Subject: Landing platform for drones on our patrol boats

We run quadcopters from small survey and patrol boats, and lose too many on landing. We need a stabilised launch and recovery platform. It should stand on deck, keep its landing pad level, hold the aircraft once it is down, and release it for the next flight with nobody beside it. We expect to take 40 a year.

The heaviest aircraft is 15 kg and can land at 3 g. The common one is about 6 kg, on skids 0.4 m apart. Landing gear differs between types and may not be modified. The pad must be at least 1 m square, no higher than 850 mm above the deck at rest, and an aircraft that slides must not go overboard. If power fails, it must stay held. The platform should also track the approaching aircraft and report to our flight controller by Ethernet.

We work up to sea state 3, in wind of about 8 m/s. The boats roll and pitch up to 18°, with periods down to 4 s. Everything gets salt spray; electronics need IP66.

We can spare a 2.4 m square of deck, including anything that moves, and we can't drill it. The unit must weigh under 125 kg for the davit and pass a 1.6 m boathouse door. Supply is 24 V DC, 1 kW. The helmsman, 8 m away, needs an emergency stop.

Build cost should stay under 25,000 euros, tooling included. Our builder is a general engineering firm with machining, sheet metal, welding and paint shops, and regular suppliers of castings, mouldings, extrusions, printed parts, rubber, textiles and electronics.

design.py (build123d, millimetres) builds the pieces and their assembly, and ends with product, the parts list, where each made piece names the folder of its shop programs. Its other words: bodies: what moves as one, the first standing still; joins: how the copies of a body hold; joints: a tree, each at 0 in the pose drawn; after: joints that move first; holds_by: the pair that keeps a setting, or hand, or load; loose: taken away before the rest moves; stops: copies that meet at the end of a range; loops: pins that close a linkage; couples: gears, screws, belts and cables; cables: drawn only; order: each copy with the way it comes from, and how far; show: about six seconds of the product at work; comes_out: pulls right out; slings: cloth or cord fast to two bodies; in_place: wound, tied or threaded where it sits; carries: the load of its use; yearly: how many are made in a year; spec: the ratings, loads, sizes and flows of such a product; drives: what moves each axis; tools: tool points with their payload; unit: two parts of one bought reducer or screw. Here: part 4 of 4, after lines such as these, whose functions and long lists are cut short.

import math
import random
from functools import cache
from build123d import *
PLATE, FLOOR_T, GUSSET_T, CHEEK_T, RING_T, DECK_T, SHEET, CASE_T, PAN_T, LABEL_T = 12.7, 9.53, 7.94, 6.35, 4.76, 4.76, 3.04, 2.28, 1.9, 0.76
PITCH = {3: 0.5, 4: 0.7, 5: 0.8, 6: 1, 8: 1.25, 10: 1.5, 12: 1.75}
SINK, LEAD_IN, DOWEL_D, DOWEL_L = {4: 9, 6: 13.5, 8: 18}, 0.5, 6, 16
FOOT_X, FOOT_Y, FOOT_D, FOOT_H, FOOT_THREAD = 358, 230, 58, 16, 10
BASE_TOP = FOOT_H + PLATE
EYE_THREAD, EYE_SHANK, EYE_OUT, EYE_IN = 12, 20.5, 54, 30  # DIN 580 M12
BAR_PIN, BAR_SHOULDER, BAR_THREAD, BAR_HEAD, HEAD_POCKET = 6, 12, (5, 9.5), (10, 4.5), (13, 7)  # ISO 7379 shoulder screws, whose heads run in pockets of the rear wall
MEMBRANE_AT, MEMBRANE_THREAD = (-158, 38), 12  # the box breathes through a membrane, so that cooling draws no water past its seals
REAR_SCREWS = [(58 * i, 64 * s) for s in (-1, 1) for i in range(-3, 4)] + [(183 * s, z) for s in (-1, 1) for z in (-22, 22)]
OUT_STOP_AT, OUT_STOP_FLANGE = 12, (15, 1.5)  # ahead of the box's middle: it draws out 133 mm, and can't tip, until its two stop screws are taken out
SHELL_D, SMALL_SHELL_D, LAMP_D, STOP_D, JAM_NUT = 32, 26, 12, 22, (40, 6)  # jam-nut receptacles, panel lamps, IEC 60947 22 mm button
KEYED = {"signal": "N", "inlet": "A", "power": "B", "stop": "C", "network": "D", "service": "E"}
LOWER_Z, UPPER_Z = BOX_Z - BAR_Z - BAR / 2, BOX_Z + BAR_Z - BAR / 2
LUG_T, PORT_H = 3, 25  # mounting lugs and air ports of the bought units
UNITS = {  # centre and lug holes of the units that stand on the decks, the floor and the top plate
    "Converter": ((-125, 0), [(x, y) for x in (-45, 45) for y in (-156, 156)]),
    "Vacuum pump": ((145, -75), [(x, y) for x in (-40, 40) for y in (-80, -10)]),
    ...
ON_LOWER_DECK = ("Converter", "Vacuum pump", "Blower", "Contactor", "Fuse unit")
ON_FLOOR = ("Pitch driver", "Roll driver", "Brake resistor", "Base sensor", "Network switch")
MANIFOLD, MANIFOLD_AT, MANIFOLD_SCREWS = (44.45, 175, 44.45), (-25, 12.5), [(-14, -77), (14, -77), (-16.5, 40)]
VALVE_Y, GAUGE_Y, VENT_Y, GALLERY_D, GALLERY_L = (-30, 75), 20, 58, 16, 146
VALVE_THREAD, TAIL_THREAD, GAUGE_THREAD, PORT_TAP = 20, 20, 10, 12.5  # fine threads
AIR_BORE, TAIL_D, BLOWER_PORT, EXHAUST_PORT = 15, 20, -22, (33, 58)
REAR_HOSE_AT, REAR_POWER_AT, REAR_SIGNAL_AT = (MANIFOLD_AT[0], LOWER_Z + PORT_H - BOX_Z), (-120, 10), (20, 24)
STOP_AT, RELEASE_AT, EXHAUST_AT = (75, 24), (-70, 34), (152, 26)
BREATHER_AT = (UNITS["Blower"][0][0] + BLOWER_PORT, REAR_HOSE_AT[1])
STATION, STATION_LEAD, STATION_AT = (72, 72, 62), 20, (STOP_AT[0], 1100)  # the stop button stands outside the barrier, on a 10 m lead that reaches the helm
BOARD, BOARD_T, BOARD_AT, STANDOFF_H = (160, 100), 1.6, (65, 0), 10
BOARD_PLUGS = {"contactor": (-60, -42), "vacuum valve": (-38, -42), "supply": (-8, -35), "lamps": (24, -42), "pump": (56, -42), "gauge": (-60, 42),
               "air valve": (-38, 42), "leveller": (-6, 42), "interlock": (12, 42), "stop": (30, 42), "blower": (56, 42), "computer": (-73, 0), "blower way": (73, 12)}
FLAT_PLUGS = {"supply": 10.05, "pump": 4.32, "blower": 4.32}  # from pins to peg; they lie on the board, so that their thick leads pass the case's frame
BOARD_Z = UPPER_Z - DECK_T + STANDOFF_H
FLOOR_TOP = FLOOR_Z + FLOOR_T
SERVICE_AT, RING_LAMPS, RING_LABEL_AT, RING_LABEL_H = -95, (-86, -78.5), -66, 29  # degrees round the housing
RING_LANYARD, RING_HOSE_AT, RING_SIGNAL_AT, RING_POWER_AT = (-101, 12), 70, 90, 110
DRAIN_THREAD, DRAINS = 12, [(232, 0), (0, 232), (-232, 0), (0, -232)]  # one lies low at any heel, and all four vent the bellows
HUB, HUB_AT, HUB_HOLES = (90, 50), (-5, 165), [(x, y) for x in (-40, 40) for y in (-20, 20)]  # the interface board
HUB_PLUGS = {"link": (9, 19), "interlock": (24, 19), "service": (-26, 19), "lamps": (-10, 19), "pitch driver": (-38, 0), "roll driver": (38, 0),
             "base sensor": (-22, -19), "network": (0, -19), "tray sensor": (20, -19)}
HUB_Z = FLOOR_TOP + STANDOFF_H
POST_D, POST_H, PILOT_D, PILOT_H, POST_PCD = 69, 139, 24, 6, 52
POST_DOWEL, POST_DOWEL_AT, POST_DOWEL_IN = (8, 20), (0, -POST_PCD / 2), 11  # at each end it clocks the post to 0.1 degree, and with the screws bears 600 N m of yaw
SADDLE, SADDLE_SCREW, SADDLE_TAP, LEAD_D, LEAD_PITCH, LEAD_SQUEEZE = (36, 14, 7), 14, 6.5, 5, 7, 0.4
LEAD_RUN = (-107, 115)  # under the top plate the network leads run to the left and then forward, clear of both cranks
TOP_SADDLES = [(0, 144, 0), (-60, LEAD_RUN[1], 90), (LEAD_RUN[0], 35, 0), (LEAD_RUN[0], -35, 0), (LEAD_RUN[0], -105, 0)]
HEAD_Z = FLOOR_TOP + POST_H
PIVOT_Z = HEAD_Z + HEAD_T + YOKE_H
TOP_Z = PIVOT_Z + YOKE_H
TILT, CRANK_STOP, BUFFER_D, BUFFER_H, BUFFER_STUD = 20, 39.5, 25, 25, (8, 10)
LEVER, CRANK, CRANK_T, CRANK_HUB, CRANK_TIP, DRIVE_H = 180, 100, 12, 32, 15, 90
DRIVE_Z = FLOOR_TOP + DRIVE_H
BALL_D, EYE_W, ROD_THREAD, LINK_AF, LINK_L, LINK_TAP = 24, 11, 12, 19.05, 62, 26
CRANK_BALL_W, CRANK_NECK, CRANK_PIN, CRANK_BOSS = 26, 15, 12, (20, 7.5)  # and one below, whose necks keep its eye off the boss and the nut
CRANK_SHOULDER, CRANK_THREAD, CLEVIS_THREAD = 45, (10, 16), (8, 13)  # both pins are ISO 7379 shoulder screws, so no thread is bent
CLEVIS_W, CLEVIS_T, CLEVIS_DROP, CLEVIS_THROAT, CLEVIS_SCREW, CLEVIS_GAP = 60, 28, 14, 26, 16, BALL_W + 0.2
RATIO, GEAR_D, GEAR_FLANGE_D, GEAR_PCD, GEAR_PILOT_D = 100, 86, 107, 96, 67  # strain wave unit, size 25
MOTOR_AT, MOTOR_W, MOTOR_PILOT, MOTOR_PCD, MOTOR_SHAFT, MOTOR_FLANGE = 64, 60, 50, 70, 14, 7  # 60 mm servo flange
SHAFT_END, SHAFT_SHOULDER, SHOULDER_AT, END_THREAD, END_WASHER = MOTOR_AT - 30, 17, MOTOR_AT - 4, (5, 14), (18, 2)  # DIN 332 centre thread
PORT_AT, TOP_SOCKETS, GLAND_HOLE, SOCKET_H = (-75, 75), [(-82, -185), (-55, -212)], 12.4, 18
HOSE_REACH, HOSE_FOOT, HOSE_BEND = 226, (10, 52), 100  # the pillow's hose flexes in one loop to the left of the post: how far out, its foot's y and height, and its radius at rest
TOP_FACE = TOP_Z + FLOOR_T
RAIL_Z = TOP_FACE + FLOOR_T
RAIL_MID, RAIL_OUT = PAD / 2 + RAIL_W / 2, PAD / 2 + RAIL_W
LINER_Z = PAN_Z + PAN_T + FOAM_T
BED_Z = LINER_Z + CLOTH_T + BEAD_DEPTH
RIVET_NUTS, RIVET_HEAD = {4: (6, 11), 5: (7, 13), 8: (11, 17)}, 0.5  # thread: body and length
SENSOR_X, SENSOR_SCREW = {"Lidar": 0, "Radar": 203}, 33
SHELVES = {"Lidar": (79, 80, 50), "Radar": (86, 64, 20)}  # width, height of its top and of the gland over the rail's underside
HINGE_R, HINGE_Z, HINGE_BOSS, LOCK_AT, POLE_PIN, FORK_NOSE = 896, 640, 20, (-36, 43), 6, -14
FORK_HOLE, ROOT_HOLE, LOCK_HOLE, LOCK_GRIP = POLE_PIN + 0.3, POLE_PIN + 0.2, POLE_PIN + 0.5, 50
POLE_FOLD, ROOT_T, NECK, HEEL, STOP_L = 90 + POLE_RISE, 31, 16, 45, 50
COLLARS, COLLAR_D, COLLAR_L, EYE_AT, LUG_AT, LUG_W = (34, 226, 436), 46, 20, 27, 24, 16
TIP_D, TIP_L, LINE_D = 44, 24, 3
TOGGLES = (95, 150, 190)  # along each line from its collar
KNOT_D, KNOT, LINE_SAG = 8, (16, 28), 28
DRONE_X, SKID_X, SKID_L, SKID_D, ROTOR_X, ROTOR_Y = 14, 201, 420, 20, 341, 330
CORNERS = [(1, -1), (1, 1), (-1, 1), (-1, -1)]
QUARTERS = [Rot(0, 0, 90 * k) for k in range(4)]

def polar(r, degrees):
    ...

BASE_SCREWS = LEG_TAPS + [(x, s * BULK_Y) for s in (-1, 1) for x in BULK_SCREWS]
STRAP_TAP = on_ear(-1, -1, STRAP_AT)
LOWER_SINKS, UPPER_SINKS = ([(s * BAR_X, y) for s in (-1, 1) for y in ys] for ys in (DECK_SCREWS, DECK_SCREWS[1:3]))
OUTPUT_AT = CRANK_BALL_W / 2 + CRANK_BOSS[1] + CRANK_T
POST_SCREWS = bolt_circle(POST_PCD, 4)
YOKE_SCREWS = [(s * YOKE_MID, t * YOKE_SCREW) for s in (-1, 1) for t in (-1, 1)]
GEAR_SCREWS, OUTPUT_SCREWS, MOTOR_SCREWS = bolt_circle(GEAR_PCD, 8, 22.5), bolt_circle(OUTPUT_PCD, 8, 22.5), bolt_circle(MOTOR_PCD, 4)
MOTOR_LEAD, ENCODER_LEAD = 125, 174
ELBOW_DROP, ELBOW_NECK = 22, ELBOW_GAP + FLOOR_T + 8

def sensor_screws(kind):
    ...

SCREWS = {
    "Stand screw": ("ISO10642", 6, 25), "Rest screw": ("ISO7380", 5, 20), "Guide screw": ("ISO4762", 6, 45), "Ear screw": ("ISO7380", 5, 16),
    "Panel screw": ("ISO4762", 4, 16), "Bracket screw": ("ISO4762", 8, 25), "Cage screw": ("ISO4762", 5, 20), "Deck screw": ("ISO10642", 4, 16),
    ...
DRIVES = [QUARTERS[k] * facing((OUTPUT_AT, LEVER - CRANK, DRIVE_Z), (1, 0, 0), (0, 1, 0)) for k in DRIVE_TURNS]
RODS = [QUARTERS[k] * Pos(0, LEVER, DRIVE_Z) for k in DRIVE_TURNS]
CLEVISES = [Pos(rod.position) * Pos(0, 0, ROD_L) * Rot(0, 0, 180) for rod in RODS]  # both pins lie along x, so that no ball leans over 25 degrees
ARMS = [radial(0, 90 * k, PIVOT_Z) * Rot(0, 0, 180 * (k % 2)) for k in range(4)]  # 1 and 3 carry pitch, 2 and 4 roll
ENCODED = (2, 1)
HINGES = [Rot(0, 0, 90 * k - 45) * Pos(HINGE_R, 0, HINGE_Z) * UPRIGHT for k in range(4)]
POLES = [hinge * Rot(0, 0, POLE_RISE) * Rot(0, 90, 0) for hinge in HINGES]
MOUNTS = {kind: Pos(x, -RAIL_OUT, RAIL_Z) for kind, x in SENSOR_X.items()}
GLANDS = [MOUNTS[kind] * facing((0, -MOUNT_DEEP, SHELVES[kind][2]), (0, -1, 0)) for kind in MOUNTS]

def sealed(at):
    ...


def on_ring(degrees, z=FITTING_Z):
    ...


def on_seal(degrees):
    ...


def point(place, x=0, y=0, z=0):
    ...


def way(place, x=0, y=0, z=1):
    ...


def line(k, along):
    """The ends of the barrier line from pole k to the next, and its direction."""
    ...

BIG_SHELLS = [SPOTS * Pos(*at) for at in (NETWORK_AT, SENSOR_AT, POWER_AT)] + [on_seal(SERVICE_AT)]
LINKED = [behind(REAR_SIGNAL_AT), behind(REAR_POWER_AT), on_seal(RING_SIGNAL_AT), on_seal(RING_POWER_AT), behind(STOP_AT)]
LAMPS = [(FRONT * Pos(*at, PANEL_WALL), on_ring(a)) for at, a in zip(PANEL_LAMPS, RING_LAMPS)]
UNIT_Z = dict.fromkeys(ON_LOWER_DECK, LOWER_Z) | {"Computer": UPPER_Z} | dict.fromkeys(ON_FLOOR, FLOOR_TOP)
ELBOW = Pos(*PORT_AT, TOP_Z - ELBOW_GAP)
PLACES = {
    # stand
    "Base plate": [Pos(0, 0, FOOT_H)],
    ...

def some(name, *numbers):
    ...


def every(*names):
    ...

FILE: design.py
def share(k, of, *names):
    """The k-th of so many equal shares of these pieces' copies."""
    return [copy for name in names for copy in every(name)[k * len(PLACES[name]) // of:(k + 1) * len(PLACES[name]) // of]]


def place_of(copy):
    name, _, number = copy.rpartition("-")
    return PLACES[name][int(number) - 1]


def screws_of(*names):
    order = [name for name in (*UNIT_Z, "Tray sensor") for _ in UNITS[name][1]]
    return some("Unit screw", *[n + 1 for n, name in enumerate(order) if name in names])


# ---------------------------------------------------------------- order of assembly

X, Y, Z = Vector(1, 0, 0), Vector(0, 1, 0), Vector(0, 0, 1)


def put(copies, start=None, travel=40):
    return [{"put": list(copies), **({"from": tuple(start), "travel": travel} if start is not None else {})}]


def axially(copies, travel=40, sense=1):
    """Each copy comes in along its own z; those that come the same way go in together."""
    steps = {}
    for copy in copies:
        steps.setdefault(tuple(round(v, 6) + 0.0 for v in way(place_of(copy)) * sense), []).append(copy)
    return [{"put": names, "from": start, "travel": travel} for start, names in steps.items()]


def group(name, steps, start, travel):
    return [{"group": name, "steps": steps}, *put([f"@{name}"], start, travel)]


def stand_steps():
    under = len(BASE_SCREWS)
    return [
        *put(["Base plate-1"]), *put(every("Leg", "Column", "Bulkhead"), Z), *axially(every("Stand screw")[:under]), *put(every("Foot"), -Z),
        *put(every("Side plate"), Z, 60), *axially(every("Stand screw")[under:] + every("Eye bolt")),
        *put(some("Box rest", 1, 2), -Y, 30), *put(some("Box rest", 3, 4), Y, 30), *axially(every("Rest screw", "Strap screw"), 25),
        *put(every("Runner"), Z, 30), {"put": every("Runner screw"), "path": [[0, 0, 40], [0, -450, 0]]}]


def cage_screws(*numbers):
    return axially(some("Sealing washer", *numbers)) + axially(some("Cage screw", *numbers))


def box_steps():
    """The cage is built, wired and piped in the open, between its two panels, and goes into the case as one."""
    air = [*put(["Manifold-1"]), *axially(every("Valve", "Hose tail", "Pressure sensor", "Vent elbow"))]
    upper = [*put(["Upper deck-1"]), *put(every("Standoff"), -Z), *put(["Control board-1", "Computer-1"], Z), *axially(share(0, 2, "Board screw") + screws_of("Computer")),
             *put(some("Cage bar", 3, 4), Z), *axially(every("Deck screw")[len(LOWER_SINKS):])]
    back = [
        *put(["Rear panel-1"]), *put(["Rear gasket-1"], Y), *axially(every("Panel seal", "Small panel seal")),
        *axially(["Connector-1", "Power connector-1", *every("Stop connector", "Water trap", "Breather", "Silencer", "Release valve", "Membrane vent")], 50), *axially([*some("Jam nut", 4, 5, 6, 12, 13), *every("Ring nut")])]
    cage = [
        *put(["Front panel-1"]), *axially([*every("Network connector", "Inlet connector", "Small connector"), "Power lamp-1", "Fault lamp-1", "Data plate-1", *some("Lanyard screw", 1, 2, 3, 4)]), *axially(share(0, 2, "Plate screw")),
        *axially([*some("Jam nut", 1, 2, 3), "Small jam nut-1"]), *axially([*some("Connector cap", 1, 2, 3), "Small cap-1"]), *put(["Gasket-1"], Y),
        *put(some("Cage bar", 1, 2), Y), *cage_screws(1, 2), *put(["Lower deck-1"], -Z), *axially(every("Deck screw")[:len(LOWER_SINKS)]),
        *put(every(*ON_LOWER_DECK), Z, 100), *axially(screws_of(*ON_LOWER_DECK), 90), *group("air block", air, Z, 100), *axially(every("Manifold screw"), 60),
        *group("controller", upper, Y, 460), *cage_screws(3, 4), *group("back", back, Y, 60), *axially(every("Bar screw"))]
    guides = [*put(["Rear wall-1"]), *put(every("Left channel", "Right channel"), -Y)]
    return [
        *put(["Case-1"]), *group("guides", guides, Y, 450), *put(["Case frame-1"], -Y), *put(["Case ear-1"], X), *put(["Case ear-2"], -X), *axially(every("Closed rivet nut")),
        *group("card cage", cage, -Y, 540), *axially(every("Panel screw")), *axially(every("Small sealing washer")[:len(REAR_SCREWS)]), *axially(every("Rear screw"))]


def drive_steps(k):
    """The wave generator is clamped on the motor's shaft in the open, and goes into the reducer with it."""
    own, axis = lambda *names: share(k, 2, *names), way(DRIVES[k])
    motor = [
        *put(own("Motor case", "Motor stator", "Motor rotor", "Motor brake", "Motor encoder")), *put(own("Spacer"), -axis), *put(own("Key"), way(DRIVES[k], 1, 0, 0)),
        *put(own("Motor adapter"), -axis), *axially(own("Motor screw"), 130), *put(own("Wave generator"), -axis), *axially(own("End washer")), *axially(own("End screw"))]
    nuts = own("Link nut")
    rod = [*put(own("Link")), *put(nuts[:1], -Z), *put(own("Crank rod end", "Crank ball"), -Z), *put(nuts[1:], Z), *put(own("Rod end", "Rod ball"), Z)]
    return [
        *put(own("Drive bracket")), *axially(share(k, 4, "Buffer"), 15), *put(own("Circular spline", "Flexspline"), axis, 70), *put(own("Gear seal"), axis),
        *group(f"motor {k + 1}", motor, axis, 50), *axially(own("Gear screw"), 60), *put(own("Crank"), -axis, 50), *axially(own("Crank screw")),
        *axially(own("Crank pin"), 60), *group(f"push rod {k + 1}", rod, -axis, 40), *axially(own("Crank nut"), 20)]


def pivot_steps():
    """Each bearing is pressed by its inner ring up to the shoulder of its journal; cheek and cap then slip over it."""
    joint = [*put(["Cross-1"]), *axially(every("Journal")), *axially(every("Encoder magnet"))]
    for k, arm in enumerate(ARMS):
        cheek = [*put(share(k, 4, "Yoke cheek")), *put(share(k, 4, "Bearing cap"), way(arm)), *axially(share(k, 4, "Cap screw"))]
        joint += [*put(share(k, 4, "Bearing inner ring", "Bearing outer ring"), way(arm)), *group(f"cheek {k + 1}", cheek, way(arm), 40)]
    joint += [*axially(every("Pivot encoder")), *axially(every("Encoder screw"))]
    head = [*put(["Post head-1"]), *put(["Post dowel-2"], -Z), *put(some("Dowel", 5, 6), Z)]
    return [*put(["Post-1"]), *group("head", head, Z, 40), *axially(every("Head screw")), *group("universal joint", joint, Z, 40), *axially(every("Yoke screw"))]


def band_steps(k):
    halves = [step for n, side in ((2 * k, Y), (2 * k + 1, -Y)) for step in group(f"band {n + 1}", [*put(share(n, 4, "Band")), *put([f"Band lug-{2 * n + 1}"], X * -side.Y), *put([f"Band lug-{2 * n + 2}"], X * side.Y)], side, 300)]
    return [*halves, *axially(share(k, 2, "Lug screw"), 45), *axially(share(k, 2, "Lug nut"), 15), *axially(share(k, 2, "Band screw"), 15)]


def leveller_steps():
    """The top plate is joined to cheeks and rods, and everything under it is plugged, piped and clamped, before the bellows comes."""
    clevis, post = len(YOKE_SCREWS), len(POST_SCREWS)
    top = [
        *put(["Top plate-1"]), *put(every("Tilt striker"), -Z), *put(["Top collar-1"], -Z), *put(["Ring seal-5"], -Z), *put(["Hose elbow-1", "Tray sensor-1", *some("Dowel", 7, 8, 9, 10)], -Z, 60),
        *put(["Jam nut-11", *every("Sensor socket")], Z), *axially(some("Gland nut", 3, 4) + screws_of("Tray sensor")),
        *put(every("Clevis"), -Z), *axially(every("Bonded washer")[clevis:]), *axially(every("Top screw")[clevis:]), *axially(every("Cable saddle")[1:]), *axially(every("Saddle screw")[2:])]
    return [
        *put(["Floor plate-1"]), *put(["Housing-1"], Z), *put(every("Gusset"), Z, 100), *put(["Housing plate-1"], Vector(*polar(1, RING_LABEL_AT)), 10), *axially(share(1, 2, "Plate screw"), 15),
        *axially(some("Ring seal", 1, 2, 3, 4), 15), *axially(every("Drain")),
        *axially(["Service connector-1", "Connector-2", "Power connector-2", "Hose union-1", "Power lamp-2", "Fault lamp-2", "Lanyard screw-5"]), *axially(some("Jam nut", 7, 8, 9, 10)), *axially(["Connector cap-4"]),
        *axially(every("Cable clip"), 20, -1), *axially(every("Small sealing washer")[len(REAR_SCREWS):], 15), *axially(every("Clip screw"), 15), *put(every("Grip"), Z), *axially(every("Grip screw")),
        *put(every("Servo driver", "Pillar", *ON_FLOOR[2:]) + some("Dowel", 1, 2, 3, 4) + ["Post dowel-1"], Z, 100), *put(["Interface board-1"], Z, 100), *axially(screws_of(*ON_FLOOR) + share(1, 2, "Board screw"), 90),
        *group("pitch drive", drive_steps(0), Z, 120), *group("roll drive", drive_steps(1), Z, 280), *axially(every("Bracket screw"), 200),
        *group("pivot", pivot_steps(), Z, 300), *axially(every("Floor screw")[:post]),
        *put(every("Tilt post"), Z, 120), *axially(every("Floor screw")[post:]), *axially(share(1, 2, "Buffer")),
        *group("top", top, Z, 80), *axially(every("Bonded washer")[:clevis]), *axially(every("Top screw")[:clevis]), *axially(every("Clevis pin"), 80), *axially(every("Clevis nut"), 20),
        *axially(["Cable saddle-1"], 20), *axially(some("Saddle screw", 1, 2), 20),
        *put(["Bellows-1"], Z, 260), *band_steps(0), *band_steps(1), *put(every("Tray arm"), Z), *axially(every("Arm screw"))]


def tray_steps():
    forks = [step for k in range(4) for step in group(f"fork {k + 1}", [
        *put(share(k, 4, "Fork web")), *put([f"Fork cheek-{2 * k + 1}"], way(HINGES[k])), *put(share(k, 4, "Pole stop"), -Z), *put([f"Fork cheek-{2 * k + 2}"], -way(HINGES[k]))], way(HINGES[k], 1, 0, 0), 100)]
    return [*put(["Tray floor-1"]), *[step for rib in every("Rib") for step in put([rib], -Z)], *put(every("Rail"), Z, 100), *forks, *axially(every("Strip rivet nut", "Mount rivet nut", "Rib rivet nut"), 20, -1)]


def pad_steps():
    liner = [*put(["Pillow liner-1"]), *put(["Pillow port-1", "Relief valve-1"], Z, 120), *put(["Port filter-1"], Z, 70), *put(share(0, 2, "Baffle"), Z, 70), *put(share(1, 2, "Baffle"), Z, 70)]
    beads = put(["Beads-1"], Z, 70)
    steps = [*put(["Foam-1"], Z, 80), *group("liner", liner, Z, 130), *beads, *put(["Pillow skin-1"], Z), *put(every("Edge strip"), Z), *axially(every("Strip screw"))]
    for k, kind in enumerate(MOUNTS):
        head = [*put([f"{kind} mount-1"]), *axially([f"Gland-{k + 1}"]), *axially([f"Gland nut-{k + 1}"], 12), *put([f"{kind}-1"], Z), *axially(share(k, 2, "Sensor screw"), 20)]
        steps += group(kind.lower(), head, -Y, 60)
    for k, q in enumerate(QUARTERS):
        steps += put([f"Bumper-{k + 1}"], way(q, 1, 1, 0).normalized(), 200)
    return steps + axially(every("Mount screw")) + [{"put": every("Sensor plug"), "path": [[0, 0, 10], [0, -200, 0]]}]


def pole_steps(k):
    own, along = lambda *names: share(k, 4, *names), way(POLES[k])
    pole = [*put(own("Pole root")), *put(own("Pole"), along, 60), *put(own("Collar"), along, 440), *axially(own("Collar nut")), *axially(own("Collar screw")), *put(own("Pole cap"), along)]
    return [*group(f"pole {k + 1}", pole, way(HINGES[k], 1, 0, 0), 90), *axially(own("Hinge screw"), 60), *axially(own("Hinge nut"), 15), *axially(own("Lock pin"), LOCK_GRIP + 10)]


# ---------------------------------------------------------------- cables and hoses


def cable(d, *corners, finish="black rubber", on=("base",), split=99, radii={}):
    """A run through these corners, each rounded to 3.2 d or to its own radius; from corner split onward it lies on the second body."""
    corners, through = [Vector(c) for c in corners], []
    legs = [(b - a).normalized() for a, b in zip(corners, corners[1:])]
    marks = [(0, corners[0], legs[0])]
    for k, (before, after) in enumerate(zip(legs, legs[1:]), 1):
        back = radii.get(k, 3.2 * d) * math.tan(math.radians(before.get_angle(after)) / 2)
        marks += [(k, corners[k] - before * back, before), (k, corners[k] + after * back, after)]
    for k, at, heading in [*marks, (len(legs), corners[-1], legs[-1])]:
        if through and (at - Vector(through[-1][1])).length < 1.5:
            through.pop()
        through.append([on[k >= split], [round(v, 2) for v in at], [round(v, 4) for v in heading]])
    return {"d": d, "finish": finish, "through": through}


def from_board(plug, d, y, z, *onward):
    """From a plug of the control board out to y and down to z. The upright plugs are 10 high, and their leads turn over under the case's frame."""
    x, start, top = BOARD_AT[0] + BOARD_PLUGS[plug][0], BOARD_PLUGS[plug][1], BOARD_Z + BOARD_T
    if plug in FLAT_PLUGS:
        return cable(d, (x, start, top + d / 2 + 1), (x, y, top + d / 2 + 1), (x, y, z), *onward)
    return cable(d, (x, start, top), (x, start, top + 23), (x, y, top + 23), (x, y, z), *onward)


def from_hub(plug, d, *onward):
    """Up from a plug of the interface board, to the height of the next corner."""
    x, y = HUB_AT[0] + HUB_PLUGS[plug][0], HUB_AT[1] + HUB_PLUGS[plug][1]
    return cable(d, (x, y, HUB_Z + BOARD_T), (x, y, Vector(onward[0]).Z), *onward)


def back_of(place, depth=26):
    """The end of a fitting inside its wall, and a point further in."""
    return point(place, 0, 0, -depth), point(place, 0, 0, -depth - 16)


def box_cables():
    deck, top, port = LOWER_Z, BOARD_Z + BOARD_T, LOWER_Z + PORT_H
    network, sensors, power, remote = (back_of(at)[0] for at in (*BIG_SHELLS[:3], PLACES["Small connector"][0]))
    signal, feed, stop = (back_of(LINKED[k])[0] for k in (0, 1, 4))
    white, red = (back_of(pair[0], 20)[0] for pair in LAMPS)
    release, trap, breather, silencer = (back_of(sealed(at), depth)[0] for at, depth in ((RELEASE_AT, 40), (REAR_HOSE_AT, 33), (BREATHER_AT, 33), (EXHAUST_AT, 33)))
    vent, high, pump = PLACES["Vent elbow"][0], UPPER_Z + 12, point(PLACES["Vacuum pump"][0], EXHAUST_PORT[0], 98, EXHAUST_PORT[1])
    hose = {"finish": "grey rubber"}
    return [
        cable(15, power, (power.X, -145, power.Z)),  # 24 V in, 2 x 10 mm2
        cable(6, (48, -135, deck + 30), (9, -135, deck + 30), finish="red rubber"),  # fuse to contactor
        cable(6, (-40, -118, deck + 30), (-61.5, -118, deck + 30), finish="red rubber"),  # contactor to converter
        cable(6, (66, -75, deck + 12), (66, -53, deck + 12), (66, -53, deck + 82), (-100, -84, deck + 82), (-100, -84, deck + 41)),  # 0 V to converter
        cable(8, (feed.X, 110, deck + 41), (feed.X, 110, feed.Z + 5), (feed.X, 145, feed.Z + 5), (feed.X, 170, feed.Z), feed),  # 48 V out
        from_board("supply", 6, -100, deck + 48),  # 4 x 1 mm2, two a pole
        from_board("contactor", 3, -125, deck + 48),
        from_board("pump", 4, -110, deck + 55),
        from_board("blower", 4, 105, deck + 72),
        from_board("blower way", 3, 85, deck + 72),
        from_board("vacuum valve", 3, -72, deck + 62, (27, -45.5, deck + 62)),
        from_board("air valve", 3, 80, deck + 77),
        from_board("gauge", 2.5, 72, deck + 86, (MANIFOLD_AT[0], 50, deck + 86), (MANIFOLD_AT[0], GAUGE_Y, deck + 86), (MANIFOLD_AT[0], GAUGE_Y, deck + MANIFOLD[2] + 20)),
        from_board("leveller", 4, 110, signal.Z - 3, (signal.X, 160, signal.Z - 3), signal - Z * 3),
        from_board("interlock", 4, 110, signal.Z + 3, (signal.X + 4, 165, signal.Z + 3), signal + Vector(4, 0, 3)),
        from_board("stop", 4, 125, stop.Z, (stop.X, 165, stop.Z), stop),
        from_board("lamps", 3, -175, white.Z, (white.X, -175, white.Z), white),
        from_board("lamps", 3, -182, white.Z + 12, (red.X, -182, red.Z), red),
        cable(4, (BOARD_AT[0] + BOARD_PLUGS["computer"][0], 0, top), (-8, 0, top + 23), (-24, 0, top + 23), (-38, 0, top + 13), (-50, 0, top + 13)),
        cable(5, network, (network.X, -150, network.Z), (network.X, -100, high), (network.X, -50, high)),
        cable(5, remote, (remote.X, -182, remote.Z), (-80, -150, high), (-80, -50, high)),
        cable(5, sensors, (sensors.X, -175, sensors.Z), (-105, -120, high), (-105, -50, high)),
        cable(5, (-60, 50, high), (-60, 100, high), (signal.X - 4, 140, signal.Z + 3), signal + Vector(-4, 0, 3)),  # Ethernet to the levelling unit
        cable(6, point(vent, 0, 18, 12), point(vent, 0, 45, 12), (release.X, 145, release.Z), release, **hose),
        *[cable(25, (57.3, y, port), (87, y, port), **hose) for y in VALVE_Y],  # valves to pump and blower
        cable(25, point(PLACES["Hose tail"][0], 0, 0, 33), trap, **hose),
        cable(25, point(PLACES["Blower"][0], BLOWER_PORT, 55, PORT_H), breather, **hose),
        cable(16, pump, (pump.X, 115, pump.Z), (silencer.X, 152, silencer.Z), silencer, **hose),
    ]


def link_cables():
    """The three links at the back, from the box to the levelling unit; the stop button's lead; and the stand's earth strap."""
    ends = [(LINKED[0], 52, LINKED[2], 52, 8, 40), (LINKED[1], 52, LINKED[3], 52, 10, 45), (PLACES["Water trap"][0], 80, PLACES["Hose union"][0], 25, 25, 120)]
    links = [cable(d, point(a, 0, 0, za), Vector(a.position.X, point(b, 0, 0, zb + out).Y, a.position.Z), point(b, 0, 0, zb + out), point(b, 0, 0, zb)) for a, za, b, zb, d, out in ends]
    (x, y), plug = STATION_AT, point(LINKED[4], 0, 0, 52)
    lead = cable(6, plug, (x, plug.Y + 40, plug.Z), (x, plug.Y + 160, 3), (x, y - 160, 3), (x, y - 90, STATION_LEAD), point(PLACES["Station gland"][0], 0, 0, -8))
    foot, rest = Vector(*STRAP_TAP, BASE_TOP + 2.5), point(PLACES["Rest screw"][1], 0, 0, 2.5)
    return [*links, lead, cable(2, foot, foot + Z * 42, (rest.X - 22, rest.Y - 22, rest.Z + 20), rest - Y * 12, rest, finish="#b8a878 rubber")]


def leveller_cables():
    low, mid, over, lead = FLOOR_TOP + 7, FLOOR_TOP + 18, FLOOR_TOP + 36, DRIVE_Z - MOTOR_W / 2 - 10
    axis, motor, encoder = LEVER - CRANK, OUTPUT_AT + MOTOR_LEAD, OUTPUT_AT + ENCODER_LEAD
    hose, signal, service = back_of(on_seal(RING_HOSE_AT), 33)[0], back_of(LINKED[2])[0], BIG_SHELLS[3]
    round_left = lambda z, y: [(-80, y, over + 10), (-155, 172, z), (-228, 70, z), (-228, -60, z), (-155, -175, z)]
    both, under, switch, tail = {"on": ("base", "tray")}, TOP_Z - 14, FLOOR_TOP + 20, point(ELBOW, -36, 0, -ELBOW_DROP)
    return [
        cable(8, back_of(LINKED[3])[0], point(LINKED[3], 0, 0, -60), (-120, 125, mid), (-120, 67, mid)),  # 48 V to the pitch driver
        cable(6, (-110, 55, mid), (-70, 55, mid), (-45, 42, mid), (45, 42, mid), (80, 64, mid), (110, 64, mid)),  # and on to the roll driver
        cable(4, (114, 50, low), (114, 32, low)),  # braking resistor
        *[from_hub(plug, 4, (signal.X + x, 212, signal.Z), signal + X * x) for plug, x in (("link", 0), ("interlock", 5))],
        cable(5, signal - X * 5, (-5, 205, signal.Z), (-62, 196, signal.Z + 12), (-56, 160, FLOOR_TOP + 12), (-56, 130, FLOOR_TOP + 12)),  # Ethernet to the switch
        from_hub("pitch driver", 4, (-95, 150, over), (-95, 100, low), (-80, 62, low), (-80, 18, low), (-110, 18, low)),  # CAN, 24 V and torque-off to each driver
        from_hub("roll driver", 4, (80, 125, over + 20), (80, 100, low), (110, 100, low)),
        from_hub("network", 3, (-22, 128, over + 2), (-22, 128, switch)),
        from_hub("base sensor", 3, (-27, 135, FLOOR_TOP + 31), (-27, 120, switch + 1.5), (-27, 96, switch + 1.5), (-20, 90, switch + 1.5)),
        cable(7, (-motor, -axis, lead), (-motor, -axis, low), (-motor, 3, low)),  # phases and brake
        cable(5, (-encoder, -axis, lead), (-encoder, -axis, low), (-200, -20, low), (-200, 3, low)),
        cable(7, (axis, -motor, lead), (axis, -motor, low), (120, -106, low), (196, -106, low), (196, 50, low)),
        cable(5, (axis, -encoder, lead), (axis, -encoder, low), (168, -163, low), (206, -115, low), (206, 50, low)),
        from_hub("service", 4, *round_left(mid + 4, 178), (-70, -205, mid + 4), point(service, 0, 0, -42), back_of(service)[0]),
        *[from_hub("lamps", 3, (-40, 196 + 4 * k, over + 10), *round_left(low - 3 + 4 * k, 196 + 4 * k), (-70, -210, low - 3 + 4 * k), (x, -200, low - 3), point(pair[1], 0, 0, -36), back_of(pair[1], 20)[0])
          for k, (pair, x) in enumerate(zip(LAMPS, (0, 15)))],
        cable(4, (-72.5, 19, PIVOT_Z), (-72.5, 45, PIVOT_Z), (-50, 55, 440), (-40, 56, 373), (18, 56, 373), (18, 56, FLOOR_TOP + 26)),  # pitch encoder, over the hose
        cable(4, (70, 72.5, under), (0, 72.5, under), (0, 72.5, PIVOT_Z + 19), on=("tray",)),  # roll encoder
        cable(25, hose, point(on_ring(RING_HOSE_AT), 0, 0, -140), (-HOSE_REACH, HOSE_FOOT[0], FLOOR_TOP + HOSE_FOOT[1]), (-HOSE_REACH, tail.Y, tail.Z), tail,
              split=3, radii={1: 1.5 * HOSE_BEND, 2: HOSE_BEND, 3: HOSE_BEND}, finish="grey rubber", **both),  # to the pillow, with slack for the raised corner
    ]


def tray_leads():
    """Three drag-chain leads flex in one loop behind the pivot, of 10 diameters' radius at its least. A saddle clamps each end of it, so that no plug is bent; beyond it they lie taut from saddle to saddle."""
    low, high, knee, sag = HEAD_Z - LEAD_D / 2, TOP_Z - LEAD_D / 2, FLOOR_TOP + 74, TOP_Z - 42
    r, (side, across) = (high - low) / 2, LEAD_RUN
    bight, rise, last = TOP_SADDLES[0][1] + SADDLE[1] / 2 + r, POST_D / 2 + 6, TOP_SADDLES[-1][1] - SADDLE[1] / 2

    def lead(start, x, *onward):
        loop = [(x, rise, knee), (x, rise, low), (x, bight, low), (x, bight, high)]
        return cable(LEAD_D, start, (start[0], start[1], knee), *loop, *onward, on=("base", "tray"), split=5, radii={4: r, 5: r})

    sensor = UNITS["Tray sensor"][0]
    runs = [lead(tuple(point(PLACES["Interface board"][0], *HUB_PLUGS["tray sensor"], BOARD_T)), LEAD_PITCH, (LEAD_PITCH, across, high), (42, sensor[1] + 17, TOP_Z - 14), (sensor[0] - 30, sensor[1] + 17, TOP_Z - 14))]
    for (x, y), off in zip(TOP_SOCKETS, (-LEAD_PITCH, 0)):
        runs.append(lead((off - 44, 124, FLOOR_TOP + 20), off, (off, across - off, high), (side + off, across - off, high), (side + off, last - 8, high), (x - 12, y + 28, sag), (x, y, sag), (x, y, TOP_Z - 6)))
    return runs

def sensor_cables():
    runs = []
    for (kind, mount), gland, (x, y) in zip(MOUNTS.items(), GLANDS, TOP_SOCKETS):
        sx, under, z, top = SENSOR_X[kind], RAIL_Z - 16, gland.position.Z, RAIL_Z + SHELVES[kind][1]
        runs.append(cable(4, (x, y - 30, TOP_FACE + SOCKET_H + 4), (x, y - 70, TOP_FACE + SOCKET_H + 4), (sx, -500, under), (sx, -640, under), (sx + 45, -700, under - 4),
                          (sx + 8, -700, z), (sx, -675, z), (sx, -RAIL_OUT - 12, z), (sx, -RAIL_OUT - 12, top), on=("tray",), finish="white rubber"))
    return runs


def lanyards():
    """Each cap hangs on a loop of wire, with a black crimp sleeve by its screw."""
    runs = []
    for cap, screw_at in zip([BIG_SHELLS[0], PLACES["Small cap"][0], *BIG_SHELLS[1:]], PLACES["Lanyard screw"]):
        bight, tail = point(cap, 10, -60, 18), point(screw_at, 0, 0, 12)
        runs.append(cable(1.5, point(cap, 0, 0, 32), point(cap, 0, 0, 39), point(cap, 26, -44, 26), bight, tail, point(screw_at, 0, 0, 1.7), finish="stainless steel"))
        runs.append(cable(3.5, *[tail + (bight - tail).normalized() * far for far in (5, 21)]))
    for k, at in enumerate(PLACES["Lock pin"]):
        hinge, s = HINGES[k], 1 if k % 2 else -1
        runs.append(cable(1.5, point(at, 0, 0, 18), point(at, 0, 0, 45), point(hinge, -50, -5, s * 85), point(hinge, -76, -25, s * 60), point(hinge, -84, -25, s * 46), finish="stainless steel", on=("tray",)))
    return runs


def barrier_lines():
    """Three rounds of elastic cord, knotted at each collar and doubled back to a cord lock; the lowest sags."""
    runs = []
    for k in range(4):
        here, there = f"pole {k + 1}", f"pole {(k + 1) % 4 + 1}"
        for z, lock in zip(COLLARS, TOGGLES):
            a, b, run = line(k, z)
            sag = [("tray", (a + b) / 2 - Z * LINE_SAG)] if z == COLLARS[0] else []
            runs.append({"d": LINE_D, "finish": "black rubber", "through": [[body, tuple(at), tuple(run)] for body, at in ((here, a), (here, a + run * lock), *sag, (there, b))]})
            runs.append(cable(LINE_D, a + run * 4 + Z * LINE_D, a + run * (lock - 10) + Z * LINE_D, on=(here,)))
            runs += [cable(KNOT_D, *[end + onward * far for far in KNOT], on=(body,)) for body, end, onward in ((here, a, run), (there, b, -run))]
    return runs


# ---------------------------------------------------------------- product

CREAM, BLACK = "#efe6d4 paint", "#1c1c1e plastic"
AL5052, AL6061, AL6063, A4 = "aluminium 5052-H32", "aluminium 6061-T6", "aluminium 6063-T6", "stainless steel 316"
MADE = {
    (AL5052, CREAM): ("Base plate", "Side plate", "Leg", "Bulkhead", "Case", "Case frame", "Case ear", "Rear wall", "Rear panel", "Floor plate", "Housing", "Gusset", "Top plate", "Top collar",
                      "Tray arm", "Tray floor", "Fork cheek", "Fork web", "Pole stop"),
    (AL6061, CREAM): ("Column", "Front panel", "Pole root", "Tilt striker"),
    (AL6063, CREAM): ("Rail", "Rib", "Left channel", "Right channel"),
    (AL5052, "aluminium"): ("Lower deck", "Upper deck"),
    (AL6061, "aluminium"): ("Cage bar", "Manifold", "Post", "Post head", "Yoke cheek", "Cross", "Bearing cap", "Drive bracket", "Motor adapter", "Crank", "Clevis", "Pillow port", "Tilt post"),
    (AL5052, "#202022 paint"): ("Edge strip", "Band", "Data plate", "Housing plate"),
    (AL6061, "#202022 paint"): ("Guide rail", "Band lug", "Pole"),
    (A4, "stainless steel"): ("Journal", "Spacer", "Link"),
    ("acetal (POM)", "#efe9dc plastic"): ("Runner",),
    ("PA12", "#2e2c31 plastic"): ("Box rest", "Grip", "Bumper", "Lidar mount", "Radar mount", "Collar", "Pole cap", "Cable saddle"),
    ("rubber EPDM", "black rubber"): ("Gasket", "Rear gasket", "Ring seal", "Panel seal", "Small panel seal", "Bellows"),
    ("fabric", "black fabric"): ("Pillow liner", "Pillow skin"),
    ("foam", "dark grey foam"): ("Foam", "Baffle"),
    ("FR4", "green plastic"): ("Control board", "Interface board"),
}


def thread(male, d, pitch, start, end, x=0, y=0):
    return {"male": male, "d": d, "pitch": pitch, "from": [x, y, start], "to": [x, y, end]}


def bought(name, finish, material, grams, *threads):
    return {"bought": name, "finish": finish, "material": material, "grams": grams, **({"threads": list(threads)} if threads else {})}


def shell_threads(d):
    return thread(True, d, 1.5, 0, -15), thread(True, d + 6, 2, 20, 3)


STEEL, OLIVE = "stainless steel", "#3b3524 paint"
MOTOR = "brushless servo motor 48 V 400 W, 1.27 N m, 3000 rpm, 60 mm flange, with 24 V spring-applied brake and absolute encoder"
REDUCER = "strain wave reducer unit, size 25, 100:1, 67 N m rated, 157 N m peak, sealed, with cross roller bearing"
ROD_END = "wide-angle rod end, 30 degrees each way, M12 shank, 10 mm bore, stainless"
CRANK_ROD_END = "wide-angle rod end, 22 degrees each way, M12 shank, 12 mm bore, stainless"
STOP_STATION = "emergency stop station, IP66, two break contacts 24 V 6 A, on a 10 m lead"
IMU = "inertial measurement unit 24 V 2 W, CANopen in and out, IP67"
INSERTS = {"signal": "26 contacts of 7.5 A", "power": "6 contacts of 23 A", "stop": "8 contacts of 13 A", "inlet": "4 contacts of 46 A, two a pole", "network": "RJ45 insert", "service": "55 contacts of 5 A"}
BOUGHT = {
    "Foot": bought("rubber machine foot 58 x 16 with M10 stud", "black rubber", "steel", 70, thread(True, FOOT_THREAD, 1.5, FOOT_H + 12, FOOT_H)),
    "Eye bolt": bought("lifting eye bolt DIN 580 M12, stainless", STEEL, A4, 175, thread(True, EYE_THREAD, 1.75, 0, -EYE_SHANK)),
    "Knob": bought("four-lobe knob 36 with M8 x 16 stud", BLACK, "PA6-GF30", 30, thread(True, 8, 1.25, 0, -16)),
    **{name: bought(f"round jam-nut receptacle with O-ring, IP67, 32 mm, key {KEYED[use]}, {INSERTS[use]}", OLIVE, "aluminium", 55, *shell_threads(SHELL_D))
       for name, use in (("Connector", "signal"), ("Power connector", "power"), ("Stop connector", "stop"), ("Inlet connector", "inlet"), ("Network connector", "network"), ("Service connector", "service"))},
    "Small connector": bought("round jam-nut receptacle with O-ring, IP67, 26 mm, key N", OLIVE, "aluminium", 40, *shell_threads(SMALL_SHELL_D)),
    "Connector cap": bought("screw cap for a 32 mm receptacle", OLIVE, "aluminium", 35, thread(False, SHELL_D + 6, 2, 6, 20)),
    "Small cap": bought("screw cap for a 26 mm receptacle", OLIVE, "aluminium", 28, thread(False, SMALL_SHELL_D + 6, 2, 6, 20)),
    **{name: bought(f"round cable plug, IP67, 32 mm, key {KEYED[use]}, {INSERTS[use]}", OLIVE, "aluminium", 80, thread(False, SHELL_D + 6, 2, 6, 20))
       for name, use in (("Plug", "signal"), ("Power plug", "power"), ("Stop plug", "stop"))},
    "Jam nut": bought("jam nut M32 x 1.5", STEEL, "aluminium", 10, thread(False, SHELL_D, 1.5, 0, JAM_NUT[1])),
    "Small jam nut": bought("jam nut M26 x 1.5", STEEL, "aluminium", 7, thread(False, SMALL_SHELL_D, 1.5, 0, JAM_NUT[1])),
    "Hose union": bought("bulkhead union for 19 mm hose", BLACK, "PA6", 22, thread(True, SHELL_D, 1.5, 0, -15)),
    "Hose elbow": bought("bulkhead elbow, 25 mm O-ring socket to 19 mm hose", BLACK, "PA6", 32, thread(True, SHELL_D, 1.5, ELBOW_NECK, 0)),
    "Breather": bought("hooded air filter M32 with a tail for 19 mm hose", BLACK, "PA6", 35, thread(True, SHELL_D, 1.5, 0, -15)),
    "Silencer": bought("bulkhead exhaust silencer M22 with a tail for 12 mm hose", BLACK, "PA6", 15, thread(True, STOP_D, 1.5, 0, -15)),
    "Membrane vent": bought("pressure-equalising vent M12 x 1.5 with PTFE membrane and O-ring, IP68", BLACK, "PA6", 3, thread(True, MEMBRANE_THREAD, 1.5, 0, -10)),
    "Drain": bought("breather drain M12 x 1.5, IP66, nickel-plated", "chrome", "brass", 20, thread(True, DRAIN_THREAD, 1.5, 0, -9)),
    "Power lamp": bought("white panel lamp 24 V 0.3 W, IP67", "#d8d8d8 plastic", "brass", 10, thread(True, LAMP_D, 1, 0, -8)),
    "Fault lamp": bought("red panel lamp 24 V 0.3 W, IP67", "#7a2410 plastic", "brass", 10, thread(True, LAMP_D, 1, 0, -8)),
    "Stop box": bought(STOP_STATION, "yellow plastic", "PC", 130) | {"threads": [{"male": False, "d": 16, "pitch": 1.5, "from": [0, -STATION[1] / 2, STATION_LEAD], "to": [0, 10 - STATION[1] / 2, STATION_LEAD]}]},
    "Station gland": bought("cable gland M16 x 1.5 for a 6 mm lead, IP68", BLACK, "PA6", 7, thread(True, 16, 1.5, 0, -8)),
    "Stop button": bought(STOP_STATION, "red plastic", "PA6", 55),
    "Release valve": bought("quarter-turn vent valve 22 mm, for 6 mm hose", BLACK, "brass", 70, thread(True, STOP_D, 1.5, 0, -15)),
    "Vent elbow": bought("swivel elbow M10 x 1 for 6 mm hose", "chrome", "brass", 16, thread(True, GAUGE_THREAD, 1, 0, -8)),
    "Ring nut": bought("ring nut M22 x 1.5", BLACK, "PA6", 4, thread(False, STOP_D, 1.5, 0, JAM_NUT[1])),
    "Converter": bought("DC-DC converter 24 V to 48 V, 1000 W, short-circuit-proof with a current limit of 23 A, with 12 V auxiliary output", "aluminium", "aluminium", 1940),
    "Vacuum pump": bought("diaphragm vacuum pump 24 V 60 W, 70 l/min", "dark grey paint", "aluminium", 1900),
    "Blower": bought("reversible side-channel blower 24 V 60 W, 300 l/min at 4 kPa, with driver and direction input", BLACK, "PBT-GF30", 520),
    "Contactor": bought("DC contactor 100 A, coil 24 V 2 W", BLACK, "PBT-GF30", 300),
    "Fuse unit": bought("inlet unit 24 V: 60 A fuse, 10 A branch fuse, reverse polarity guard and EMC filter", "zinc steel", "steel", 260),
    "Computer": bought("fanless guidance computer 24 V 25 W with Ethernet and CAN", "dark grey paint", "aluminium", 620),
    "Valve": bought("direct-acting 2/2 solenoid valve for vacuum, 24 V 6 W, normally closed, 15 mm bore", BLACK, "brass", 290, thread(True, VALVE_THREAD, 1.5, 0, -10)),
    "Hose tail": bought("hose tail M20 x 1.5 for 19 mm hose", BLACK, "PA6", 10, thread(True, TAIL_THREAD, 1.5, 0, -10)),
    "Water trap": bought("bulkhead water trap with drain screw, for 19 mm hose", "clear", "PC", 80, thread(True, SHELL_D, 1.5, 0, -15)),
    "Pressure sensor": bought("pressure sensor -1 to 1 bar, 5 V", STEEL, A4, 35, thread(True, GAUGE_THREAD, 1, 0, -8)),
    "Servo driver": bought("servo driver 48 V, 15 A continuous, 30 A peak, CANopen, IP65, with brake output and safe torque off", "dark grey paint", "aluminium", 280),
    "Brake resistor": bought("braking resistor 6.8 ohm 100 W, IP65", "gold", "aluminium", 90),
    "Base sensor": bought(f"base {IMU}", "orange paint", "aluminium", 110),
    "Network switch": bought("three-port PoE Ethernet switch 24 V 18 W, IP67", "dark grey paint", "aluminium", 150),
    "Pillar": bought("hexagon pillar M3 x 10, male and female", "chrome", "brass", 2, thread(True, 3, PITCH[3], 0, -6), thread(False, 3, PITCH[3], STANDOFF_H, STANDOFF_H - 7)),
    "Tray sensor": bought(f"tray {IMU}", "orange paint", "aluminium", 130),
    "Cable clip": bought("screw-on cable tie mount with M4 brass insert", BLACK, "PA6", 1, thread(False, 4, 0.7, 0, -6)),
    "Buffer": bought("urethane buffer 25 x 25, 90 Shore A, with M8 stud", "orange rubber", "TPU", 24, thread(True, BUFFER_STUD[0], PITCH[8], 0, -BUFFER_STUD[1])),
    "Pivot encoder": bought("magnetic absolute encoder 24 V, 14 bit, CANopen", BLACK, "aluminium", 30),
    "Circular spline": bought(REDUCER, "blackened steel", "steel", 900),
    "Flexspline": bought(REDUCER, "steel", "steel", 440, *[thread(False, 8, 1.25, 0, 14, x, y) for x, y in OUTPUT_SCREWS]),
    "Wave generator": bought(REDUCER, "steel", "steel", 160),
    "Motor case": bought(MOTOR, "#202022 paint", "aluminium", 300),
    "Motor stator": bought(MOTOR, "copper", "steel", 600),
    "Motor rotor": bought(MOTOR, "steel", "steel", 380, thread(False, END_THREAD[0], PITCH[5], SHAFT_END, SHAFT_END + END_THREAD[1])),
    "Motor brake": bought(MOTOR, "zinc steel", "steel", 380),
    "Motor encoder": bought(MOTOR, BLACK, "PBT-GF30", 60),
    "Key": bought("parallel key 5 x 5 x 14", "steel", "steel C45", 3),
    "End washer": bought("shaft end washer DIN 440 M5, 18 x 2", STEEL, A4, 3.7),
    "Bar screw": bought(f"shoulder screw ISO 7379 {BAR_PIN} x {BAR_SHOULDER} M5", STEEL, A4, 6, thread(True, BAR_THREAD[0], PITCH[5], -BAR_SHOULDER, -BAR_SHOULDER - BAR_THREAD[1])),
    "Crank pin": bought(f"shoulder screw ISO 7379 {CRANK_PIN} x {CRANK_SHOULDER} M10", STEEL, A4, 66, thread(True, CRANK_THREAD[0], PITCH[10], -CRANK_SHOULDER, -CRANK_SHOULDER - CRANK_THREAD[1])),
    "Clevis pin": bought("shoulder screw ISO 7379 10 x 60 M8", STEEL, A4, 52, thread(True, CLEVIS_THREAD[0], PITCH[8], -CLEVIS_W, -CLEVIS_W - CLEVIS_THREAD[1])),
    "Crank rod end": bought(CRANK_ROD_END, STEEL, A4, 66, thread(True, ROD_THREAD, 1.75, 54, 17)),
    "Crank ball": bought(CRANK_ROD_END, "chrome", A4, 42),
    "Bonded washer": bought("bonded sealing washer M8", STEEL, A4, 0.7),
    "Sensor socket": bought("bulkhead socket M12, X-coded, IP67", "chrome", "brass", 22, thread(True, 12, 1.5, 0, -FLOOR_T - 6), thread(True, 12, 1, SOCKET_H - 4, 4)),
    "Sensor plug": bought("angled cable plug M12, X-coded, IP67", BLACK, "PA6", 20, thread(False, 12, 1, 5, SOCKET_H - 4)),
    "Rod end": bought(ROD_END, STEEL, A4, 66, thread(True, ROD_THREAD, 1.75, 54, 17)),
    "Rod ball": bought(ROD_END, "chrome", A4, 54),
    "Port filter": bought("mesh filter disc 46 mm, 0.5 mm mesh", STEEL, A4, 4),
    "Relief valve": bought("flanged relief valve for inflatables, 0.5 kPa, with mesh", BLACK, "PA6", 18),
    "Beads": bought("angular expanded polypropylene granules 3 mm, angle of repose 35 degrees, 200 g a litre, 63 litres", "white plastic", "PP", 12600),
    "Lidar": bought("upward-looking lidar, PoE 7 W, IP67", BLACK, "aluminium", 260, *[thread(False, 3, 0.5, 0, 7, x, y) for x, y in sensor_screws("Lidar")]),
    "Radar": bought("77 GHz tracking radar, PoE 5 W, IP67", "aluminium", "aluminium", 280, *[thread(False, 3, 0.5, 0, 7, x, y) for x, y in sensor_screws("Radar")]),
    "Gland": bought("long-thread cable gland M12 x 1.5, nickel-plated", "chrome", "brass", 18, thread(True, 12, 1.5, 0, -14)),
    "Gland nut": bought("gland lock nut M12 x 1.5", "chrome", "brass", 2, thread(False, 12, 1.5, 0, 3)),
    "Strip rivet nut": bought("knurled countersunk rivet nut M4", STEEL, A4, 1, thread(False, 4, PITCH[4], 0, RIVET_NUTS[4][1])),
    "Mount rivet nut": bought("knurled countersunk rivet nut M5", STEEL, A4, 1.6, thread(False, 5, PITCH[5], 0, RIVET_NUTS[5][1])),
    "Rib rivet nut": bought("knurled countersunk rivet nut M8", STEEL, A4, 6, thread(False, 8, PITCH[8], 0, RIVET_NUTS[8][1])),
    "Closed rivet nut": bought("sealed closed-end rivet nut M8", STEEL, A4, 9, thread(False, 8, PITCH[8], OUT_STOP_FLANGE[1], 3 - RIVET_NUTS[8][1])),
    "Lock pin": bought("ball lock pin 6 x 50, stainless", STEEL, A4, 22),
    "Toggle": bought("cord lock for 3 mm cord", BLACK, "acetal (POM)", 3),
    "Drone": bought("quadcopter, Matrice 300 class", "#333335 plastic", "PA6-GF30", 6300) | {"prop": True},
    "Standoff": {"bought": f"STANDOFF M3x{STANDOFF_H}"},
    "Sealing washer": {"bought": "NYLON M5"},
    "Small sealing washer": {"bought": "NYLON M4"},
    "Dowel": {"bought": f"ISO2338 {DOWEL_D}x{DOWEL_L}"},
    "Post dowel": {"bought": f"ISO2338 {POST_DOWEL[0]}x{POST_DOWEL[1]}"},
    "Bearing inner ring": {"bought": "BEARING 6005"},
    "Bearing outer ring": {"bought": "BEARING 6005"},
    "Encoder magnet": bought("disc magnet 6 x 3, NdFeB N35, nickel-plated, diametrically magnetised", "chrome", "steel", 0.6),
    "Gear seal": {"bought": f"ORING {GEAR_PILOT_D}x1.5", "material": "rubber NBR"},
    "Link nut": {"bought": "ISO4035 M12", "finish": STEEL},
    "Collar nut": {"bought": "ISO4032 M4", "finish": STEEL},
    **{name: {"bought": f"ISO7040 M{d}", "finish": STEEL} for name, d in (("Lug nut", 5), ("Hinge nut", POLE_PIN), ("Clevis nut", CLEVIS_THREAD[0]), ("Crank nut", CRANK_THREAD[0]))},
    **{name: {"bought": f"{standard} M{d}x{length}", "finish": STEEL} for name, (standard, d, length) in SCREWS.items()},
}


def pairs(how, first, second):
    """Joins each of the first copies to its share of the second."""
    return [[copy, second[k * len(second) // len(first)], how] for k, copy in enumerate(first)]


AXES = ("pitch", "roll")
JOINT_GAIN = {"pitch": LEVER / CRANK, "roll": 0.93 * LEVER / CRANK}  # of the linkage, at its least: roll loses some at full pitch
ROLL_ARMS = [copy for k in (1, 3) for copy in share(k, 4, "Yoke cheek", "Bearing outer ring", "Bearing cap", "Cap screw")]

product = {
    "name": "Stabilised drone launch and recovery platform",
    "yearly": 40,
    "pieces": {name: {"folder": name.lower().replace(" ", "_"), "material": material, "finish": finish} for (material, finish), names in MADE.items() for name in names} | BOUGHT,
    "bodies": {
        "base": ["Base plate-1"],
        "cross": every("Cross", "Journal", "Bearing inner ring", "Encoder magnet"),
        "tray": [
            *ROLL_ARMS, *share(1, 2, "Pivot encoder", "Encoder screw", "Band", "Band screw", "Band lug", "Lug screw", "Lug nut"), *some("Dowel", 7, 8, 9, 10), "Jam nut-11", "Ring seal-5", *screws_of("Tray sensor"),
            *every("Tilt striker"), *every("Cable saddle")[1:], *every("Saddle screw")[2:],
            *every("Rod ball", "Clevis", "Clevis pin", "Clevis nut", "Top collar", "Top plate", "Bonded washer", "Top screw", "Tray arm", "Arm screw", "Sensor socket", "Sensor plug", "Tray sensor", "Hose elbow",
                   "Rib rivet nut", "Rail", "Rib", "Tray floor", "Tray screw", "Fork cheek", "Fork web", "Pole stop", "Relief valve", "Baffle",
                   "Foam", "Pillow liner", "Pillow port", "Port filter", "Beads", "Pillow skin", "Edge strip", "Strip screw", "Bumper", "Mount screw", "Lidar mount", "Radar mount", "Lidar", "Radar",
                   "Strip rivet nut", "Mount rivet nut", "Sensor screw", "Gland", "Gland nut", "Hinge screw", "Hinge nut")],
        **{f"{axis} crank": share(k, 2, "Flexspline", "Crank", "Crank screw", "Crank pin", "Crank nut", "Crank ball") for k, axis in enumerate(AXES)},
        **{f"{axis} rotor": share(k, 2, "Motor rotor", "Spacer", "Key", "Wave generator", "End washer", "End screw") for k, axis in enumerate(AXES)},
        **{f"{axis} rod": share(k, 2, "Crank rod end", "Rod end", "Link", "Link nut") for k, axis in enumerate(AXES)},
        **{f"pole {k + 1}": share(k, 4, "Pole root", "Pole", "Pole cap", "Collar", "Collar screw", "Collar nut", "Toggle") for k in range(4)},
        **{f"pin {k + 1}": share(k, 4, "Lock pin") for k in range(4)},
        "drone": ["Drone-1"],
    },
    "joins": [
        # TIG welds, before the powder coat
        *pairs("weld", every("Case frame", "Rear wall", "Case ear"), ["Case-1"]),
        *pairs("weld", every("Left channel", "Right channel"), ["Rear wall-1"]),
        *pairs("weld", every("Left channel", "Right channel"), ["Case frame-1"]),
        *pairs("weld", every("Band lug"), every("Band")),
        *pairs("weld", every("Housing", "Gusset"), ["Floor plate-1"]),
        *pairs("weld", every("Top collar", "Tilt striker"), ["Top plate-1"]),
        *pairs("weld", every("Rib", "Rail"), ["Tray floor-1"]),
        *pairs("weld", every("Rib"), some("Rib", 4, 1, 2, 3)),
        *pairs("weld", every("Rib"), some("Rail", 3, 4, 1, 2)),
        *pairs("weld", every("Fork cheek"), some("Rail", 1, 2, 2, 3, 3, 4, 4, 1)),
        *pairs("weld", every("Fork cheek"), every("Fork web")),
        *pairs("weld", every("Fork cheek"), every("Pole stop")),
        *pairs("press", every("Journal"), ["Cross-1"]),
        *pairs("press", every("Bearing inner ring"), every("Journal")),
        *pairs("glue", every("Bearing outer ring"), every("Yoke cheek")),  # retaining compound
        *pairs("press", every("Dowel"), ["Floor plate-1"] * 4 + ["Post head-1"] * 2 + ["Top plate-1"] * 4),
        *pairs("press", every("Post dowel"), ["Floor plate-1", "Post head-1"]),
        *pairs("press", every("Standoff"), ["Upper deck-1"]),
        *pairs("crimp", every("Rib rivet nut"), every("Rib")),
        *pairs("crimp", every("Closed rivet nut"), ["Case-1"]),
        *pairs("crimp", every("Strip rivet nut"), some("Rail", 3, 4, 1, 2)),
        *pairs("crimp", every("Mount rivet nut"), some("Rail", 1, 1, 1, 1, 3, 2, 4, 3, 1, 4, 2, 1)),
        *pairs("glue", every("Encoder magnet"), some("Journal", *[k + 1 for k in ENCODED])),
        *pairs("glue", every("Baffle", "Relief valve"), ["Pillow liner-1"]),
        ["Rear gasket-1", "Rear panel-1", "glue"],  # self-adhesive on that side
        ["Foam-1", "Tray floor-1", "glue"], ["Pillow port-1", "Pillow liner-1", "glue"], ["Port filter-1", "Pillow port-1", "glue"], ["Pillow skin-1", "Pillow liner-1", "glue"],
        *pairs("glue", every("Pole"), every("Pole root")),
        *pairs("glue", every("Pole cap"), every("Pole")),
        *pairs("clamp", every("Collar"), every("Pole")),
        ["Bellows-1", "Housing-1", "clamp"],  # the lower bands press the cuff on, and the upper bands its other end on the top collar
    ],
    "joints": [
        {"name": "pitch", "type": "hinge", "on": "base", "moves": "cross", "at": [0, 0, PIVOT_Z], "axis": [1, 0, 0], "range": [-TILT, TILT]},
        {"name": "roll", "type": "hinge", "on": "cross", "moves": "tray", "at": [0, 0, PIVOT_Z], "axis": [0, 1, 0], "range": [-TILT, TILT]},
        *[{"name": f"{axis} crank", "type": "hinge", "on": "base", "moves": f"{axis} crank", "at": tuple(at.position), "axis": tuple(way(at))} for axis, at in zip(AXES, DRIVES)],
        *[{"name": f"{axis} rotor", "type": "hinge", "on": "base", "moves": f"{axis} rotor", "at": tuple(point(at, 0, 0, MOTOR_LEAD)), "axis": tuple(way(at))} for axis, at in zip(AXES, DRIVES)],
        *[{"name": f"{axis} rod", "type": "ball", "on": f"{axis} crank", "moves": f"{axis} rod", "at": tuple(at.position), "axis": [0, 0, 1]} for axis, at in zip(AXES, RODS)],
        *[{"name": f"pin {k + 1}", "type": "slide", "on": "tray", "moves": f"pin {k + 1}", "at": tuple(at.position), "axis": tuple(way(at)), "range": [0, LOCK_GRIP + 10], "comes_out": True} for k, at in enumerate(PLACES["Lock pin"])],
        *[{"name": f"pole {k + 1}", "type": "hinge", "on": "tray", "moves": f"pole {k + 1}", "at": tuple(at.position), "axis": tuple(-way(at)), "range": [0, POLE_FOLD], "after": {f"pin {k + 1}": LOCK_GRIP + 10},
           "holds_by": [f"Lock pin-{k + 1}", f"Pole root-{k + 1}"]} for k, at in enumerate(HINGES)],
        {"name": "flight", "type": "slide", "on": "tray", "moves": "drone", "at": [DRONE_X, 0, BED_Z], "axis": [0, 0, 1], "range": [0, 500], "loose": True},
    ],
    "stops": [{"joint": f"pole {k}", "at": at, "between": [f"Pole root-{k}", f"Pole stop-{k}"]} for k in range(1, 5) for at in (0, POLE_FOLD)],
    "loops": [{"between": [f"{axis} rod", "tray"], "type": "ball", "at": tuple(at.position)} for axis, at in zip(AXES, CLEVISES)],
    "couples": [{"follows": f"{axis} rotor", "drive": f"{axis} crank", "ratio": -RATIO, "between": share(k, 2, "Wave generator", "Flexspline"), "unit": True} for k, axis in enumerate(AXES)],
    # The drivers limit the motors' current to the reducers' peak torque. Tray and 15 kg, 0.4 m off centre, ask 81 N m at full tilt, and 12 more in a sea of 4 s.
    "drives": [{"joint": axis, "by": share(k, 2, "Motor stator", "Motor rotor"), "rated": round(67 * JOINT_GAIN[axis] - 0.5), "peak": round(157 * JOINT_GAIN[axis] - 0.5), "speed": 80, "brake": True} for k, axis in enumerate(AXES)],
    "tools": [{"on": "Tray floor-1", "at": [0, 0, BED_Z], "payload_kg": 15}],
    "slings": [["Bellows-1", "base", "tray"]],  # moulded rubber that folds between the two
    # Air: before a landing the blower runs 4 s to spread the skin's slack with 20 litres, by the air valve, and draws them off again; a relief valve caps the pillow at 0.5 kPa.
    # The skids sink 32 mm, and beads and cloth slump over them, by 2.9 mm a side at the least. Within a second the blower, running backward, sets the bed at -4 kPa, where these lips hold 50 N down.
    # The pump then draws 5 litres by the vacuum valve, to -0.2 bar in 5 s: the bed now bears 54 kPa, and the lips 260 N. At 31 degrees, in 15 N of wind, the aircraft asks 12 N of them.
    # Pump and blower are piped to their own ports in the rear panel, so no air passes through the box.
    # Without power both valves are shut and the aircraft stays locked, until the release valve is turned: the brakes are then on, and the tray can't move.
    # Rails: 24 V from the boat, 41 A at peak by the controller's limit on the drives and 54 A without it, by the inlet connector and the inlet unit to the contactor (45 A) and to the control board (9 A, by a 10 A fuse and a 16 A plug), where each branch has its own fuse;
    # 48 V 21 A from the converter, which limits it to 23 A, by the power link to both servo drivers; 5 V and 3.3 V are made on the control board. Each link has its own key.
    # Each motor and its brake hang on their servo driver by the phase cable, its encoder by the thinner one; the braking resistor on the roll driver.
    # Pump, blower, both valves, contactor coil and lamps each have a transistor and a plug on the control board; the blower's direction an optocoupler, and the pressure sensor an analogue input.
    # The signal link brings 24 V, CAN, both stop channels and the lamps' returns to the interface board, which has a plug for each driver, both inertial units, the switch, the lamps and
    # the service connector. Each pivot encoder is looped on from its inertial unit. The link's Ethernet goes to the switch, which feeds lidar and radar by the sockets in the top plate.
    # The stop button opens the contactor's coil and the drivers' torque-off loop, and the brakes fall in; so does pulling its plug.
    "cables": box_cables() + link_cables() + leveller_cables() + tray_leads() + sensor_cables() + lanyards() + barrier_lines(),
    "order": [
        *stand_steps(), *group("box", box_steps(), -Y, 560), *axially(every("Ear screw", "Stop screw"), 20),
        *group("levelling unit", leveller_steps(), Z, 60), *put(["Guide rail-1"], X), *put(["Guide rail-2"], -X), *axially(every("Guide screw"), 50), *axially(every("Knob", "Plug", "Power plug", "Stop plug"), 25),
        *group("tray", tray_steps(), Z, 60), *[{"put": share(k, 4, "Tray screw"), "path": [[0, 0, -120], tuple(way(q, 0, 1, 0) * 400)]} for k, q in enumerate(QUARTERS)], *pad_steps(),
        *[step for k in range(4) for step in pole_steps(k)], {"put": every("Toggle"), "in_place": "threaded"}, *put(["Drone-1"], Z, 100), *put(["Stop box-1", "Stop button-1"], Z), *axially(every("Station gland"))],
    "show": [
        {"move": {"flight": 450}, "seconds": 1},
        *[{"move": {"roll": sx * TILT, "pitch": sy * TILT}, "seconds": 0.9} for sx, sy in CORNERS],
        {"move": {"roll": 0, "pitch": 0}, "seconds": 0.7},
        {"move": {"flight": 0}, "seconds": 1.1},
    ],
    # It stands free to 20 degrees; at sea it is lashed down by its four eyes.
    "carries": [{"on": ["Tray floor-1"], "newtons": 450}],  # 15 kg landing at 3 g
    "spec": {
        "size": [1900, 1900, None], "volts": 24, "watts": 1000,
        "grams": 113000 + 6300,
        "flows": [
            *[{"of": "air", "bar": 0.8, "in": tuple(point(valve, 0, 0, 57)), "out": tuple(point(PLACES["Hose tail"][0], 0, 0, 30)), "bore": 14} for valve in PLACES["Valve"]],
            {"of": "air", "bar": 0.8, "in": tuple(point(ELBOW, -33, 0, -ELBOW_DROP)), "out": [*PORT_AT, LINER_Z], "bore": 15}]},
}
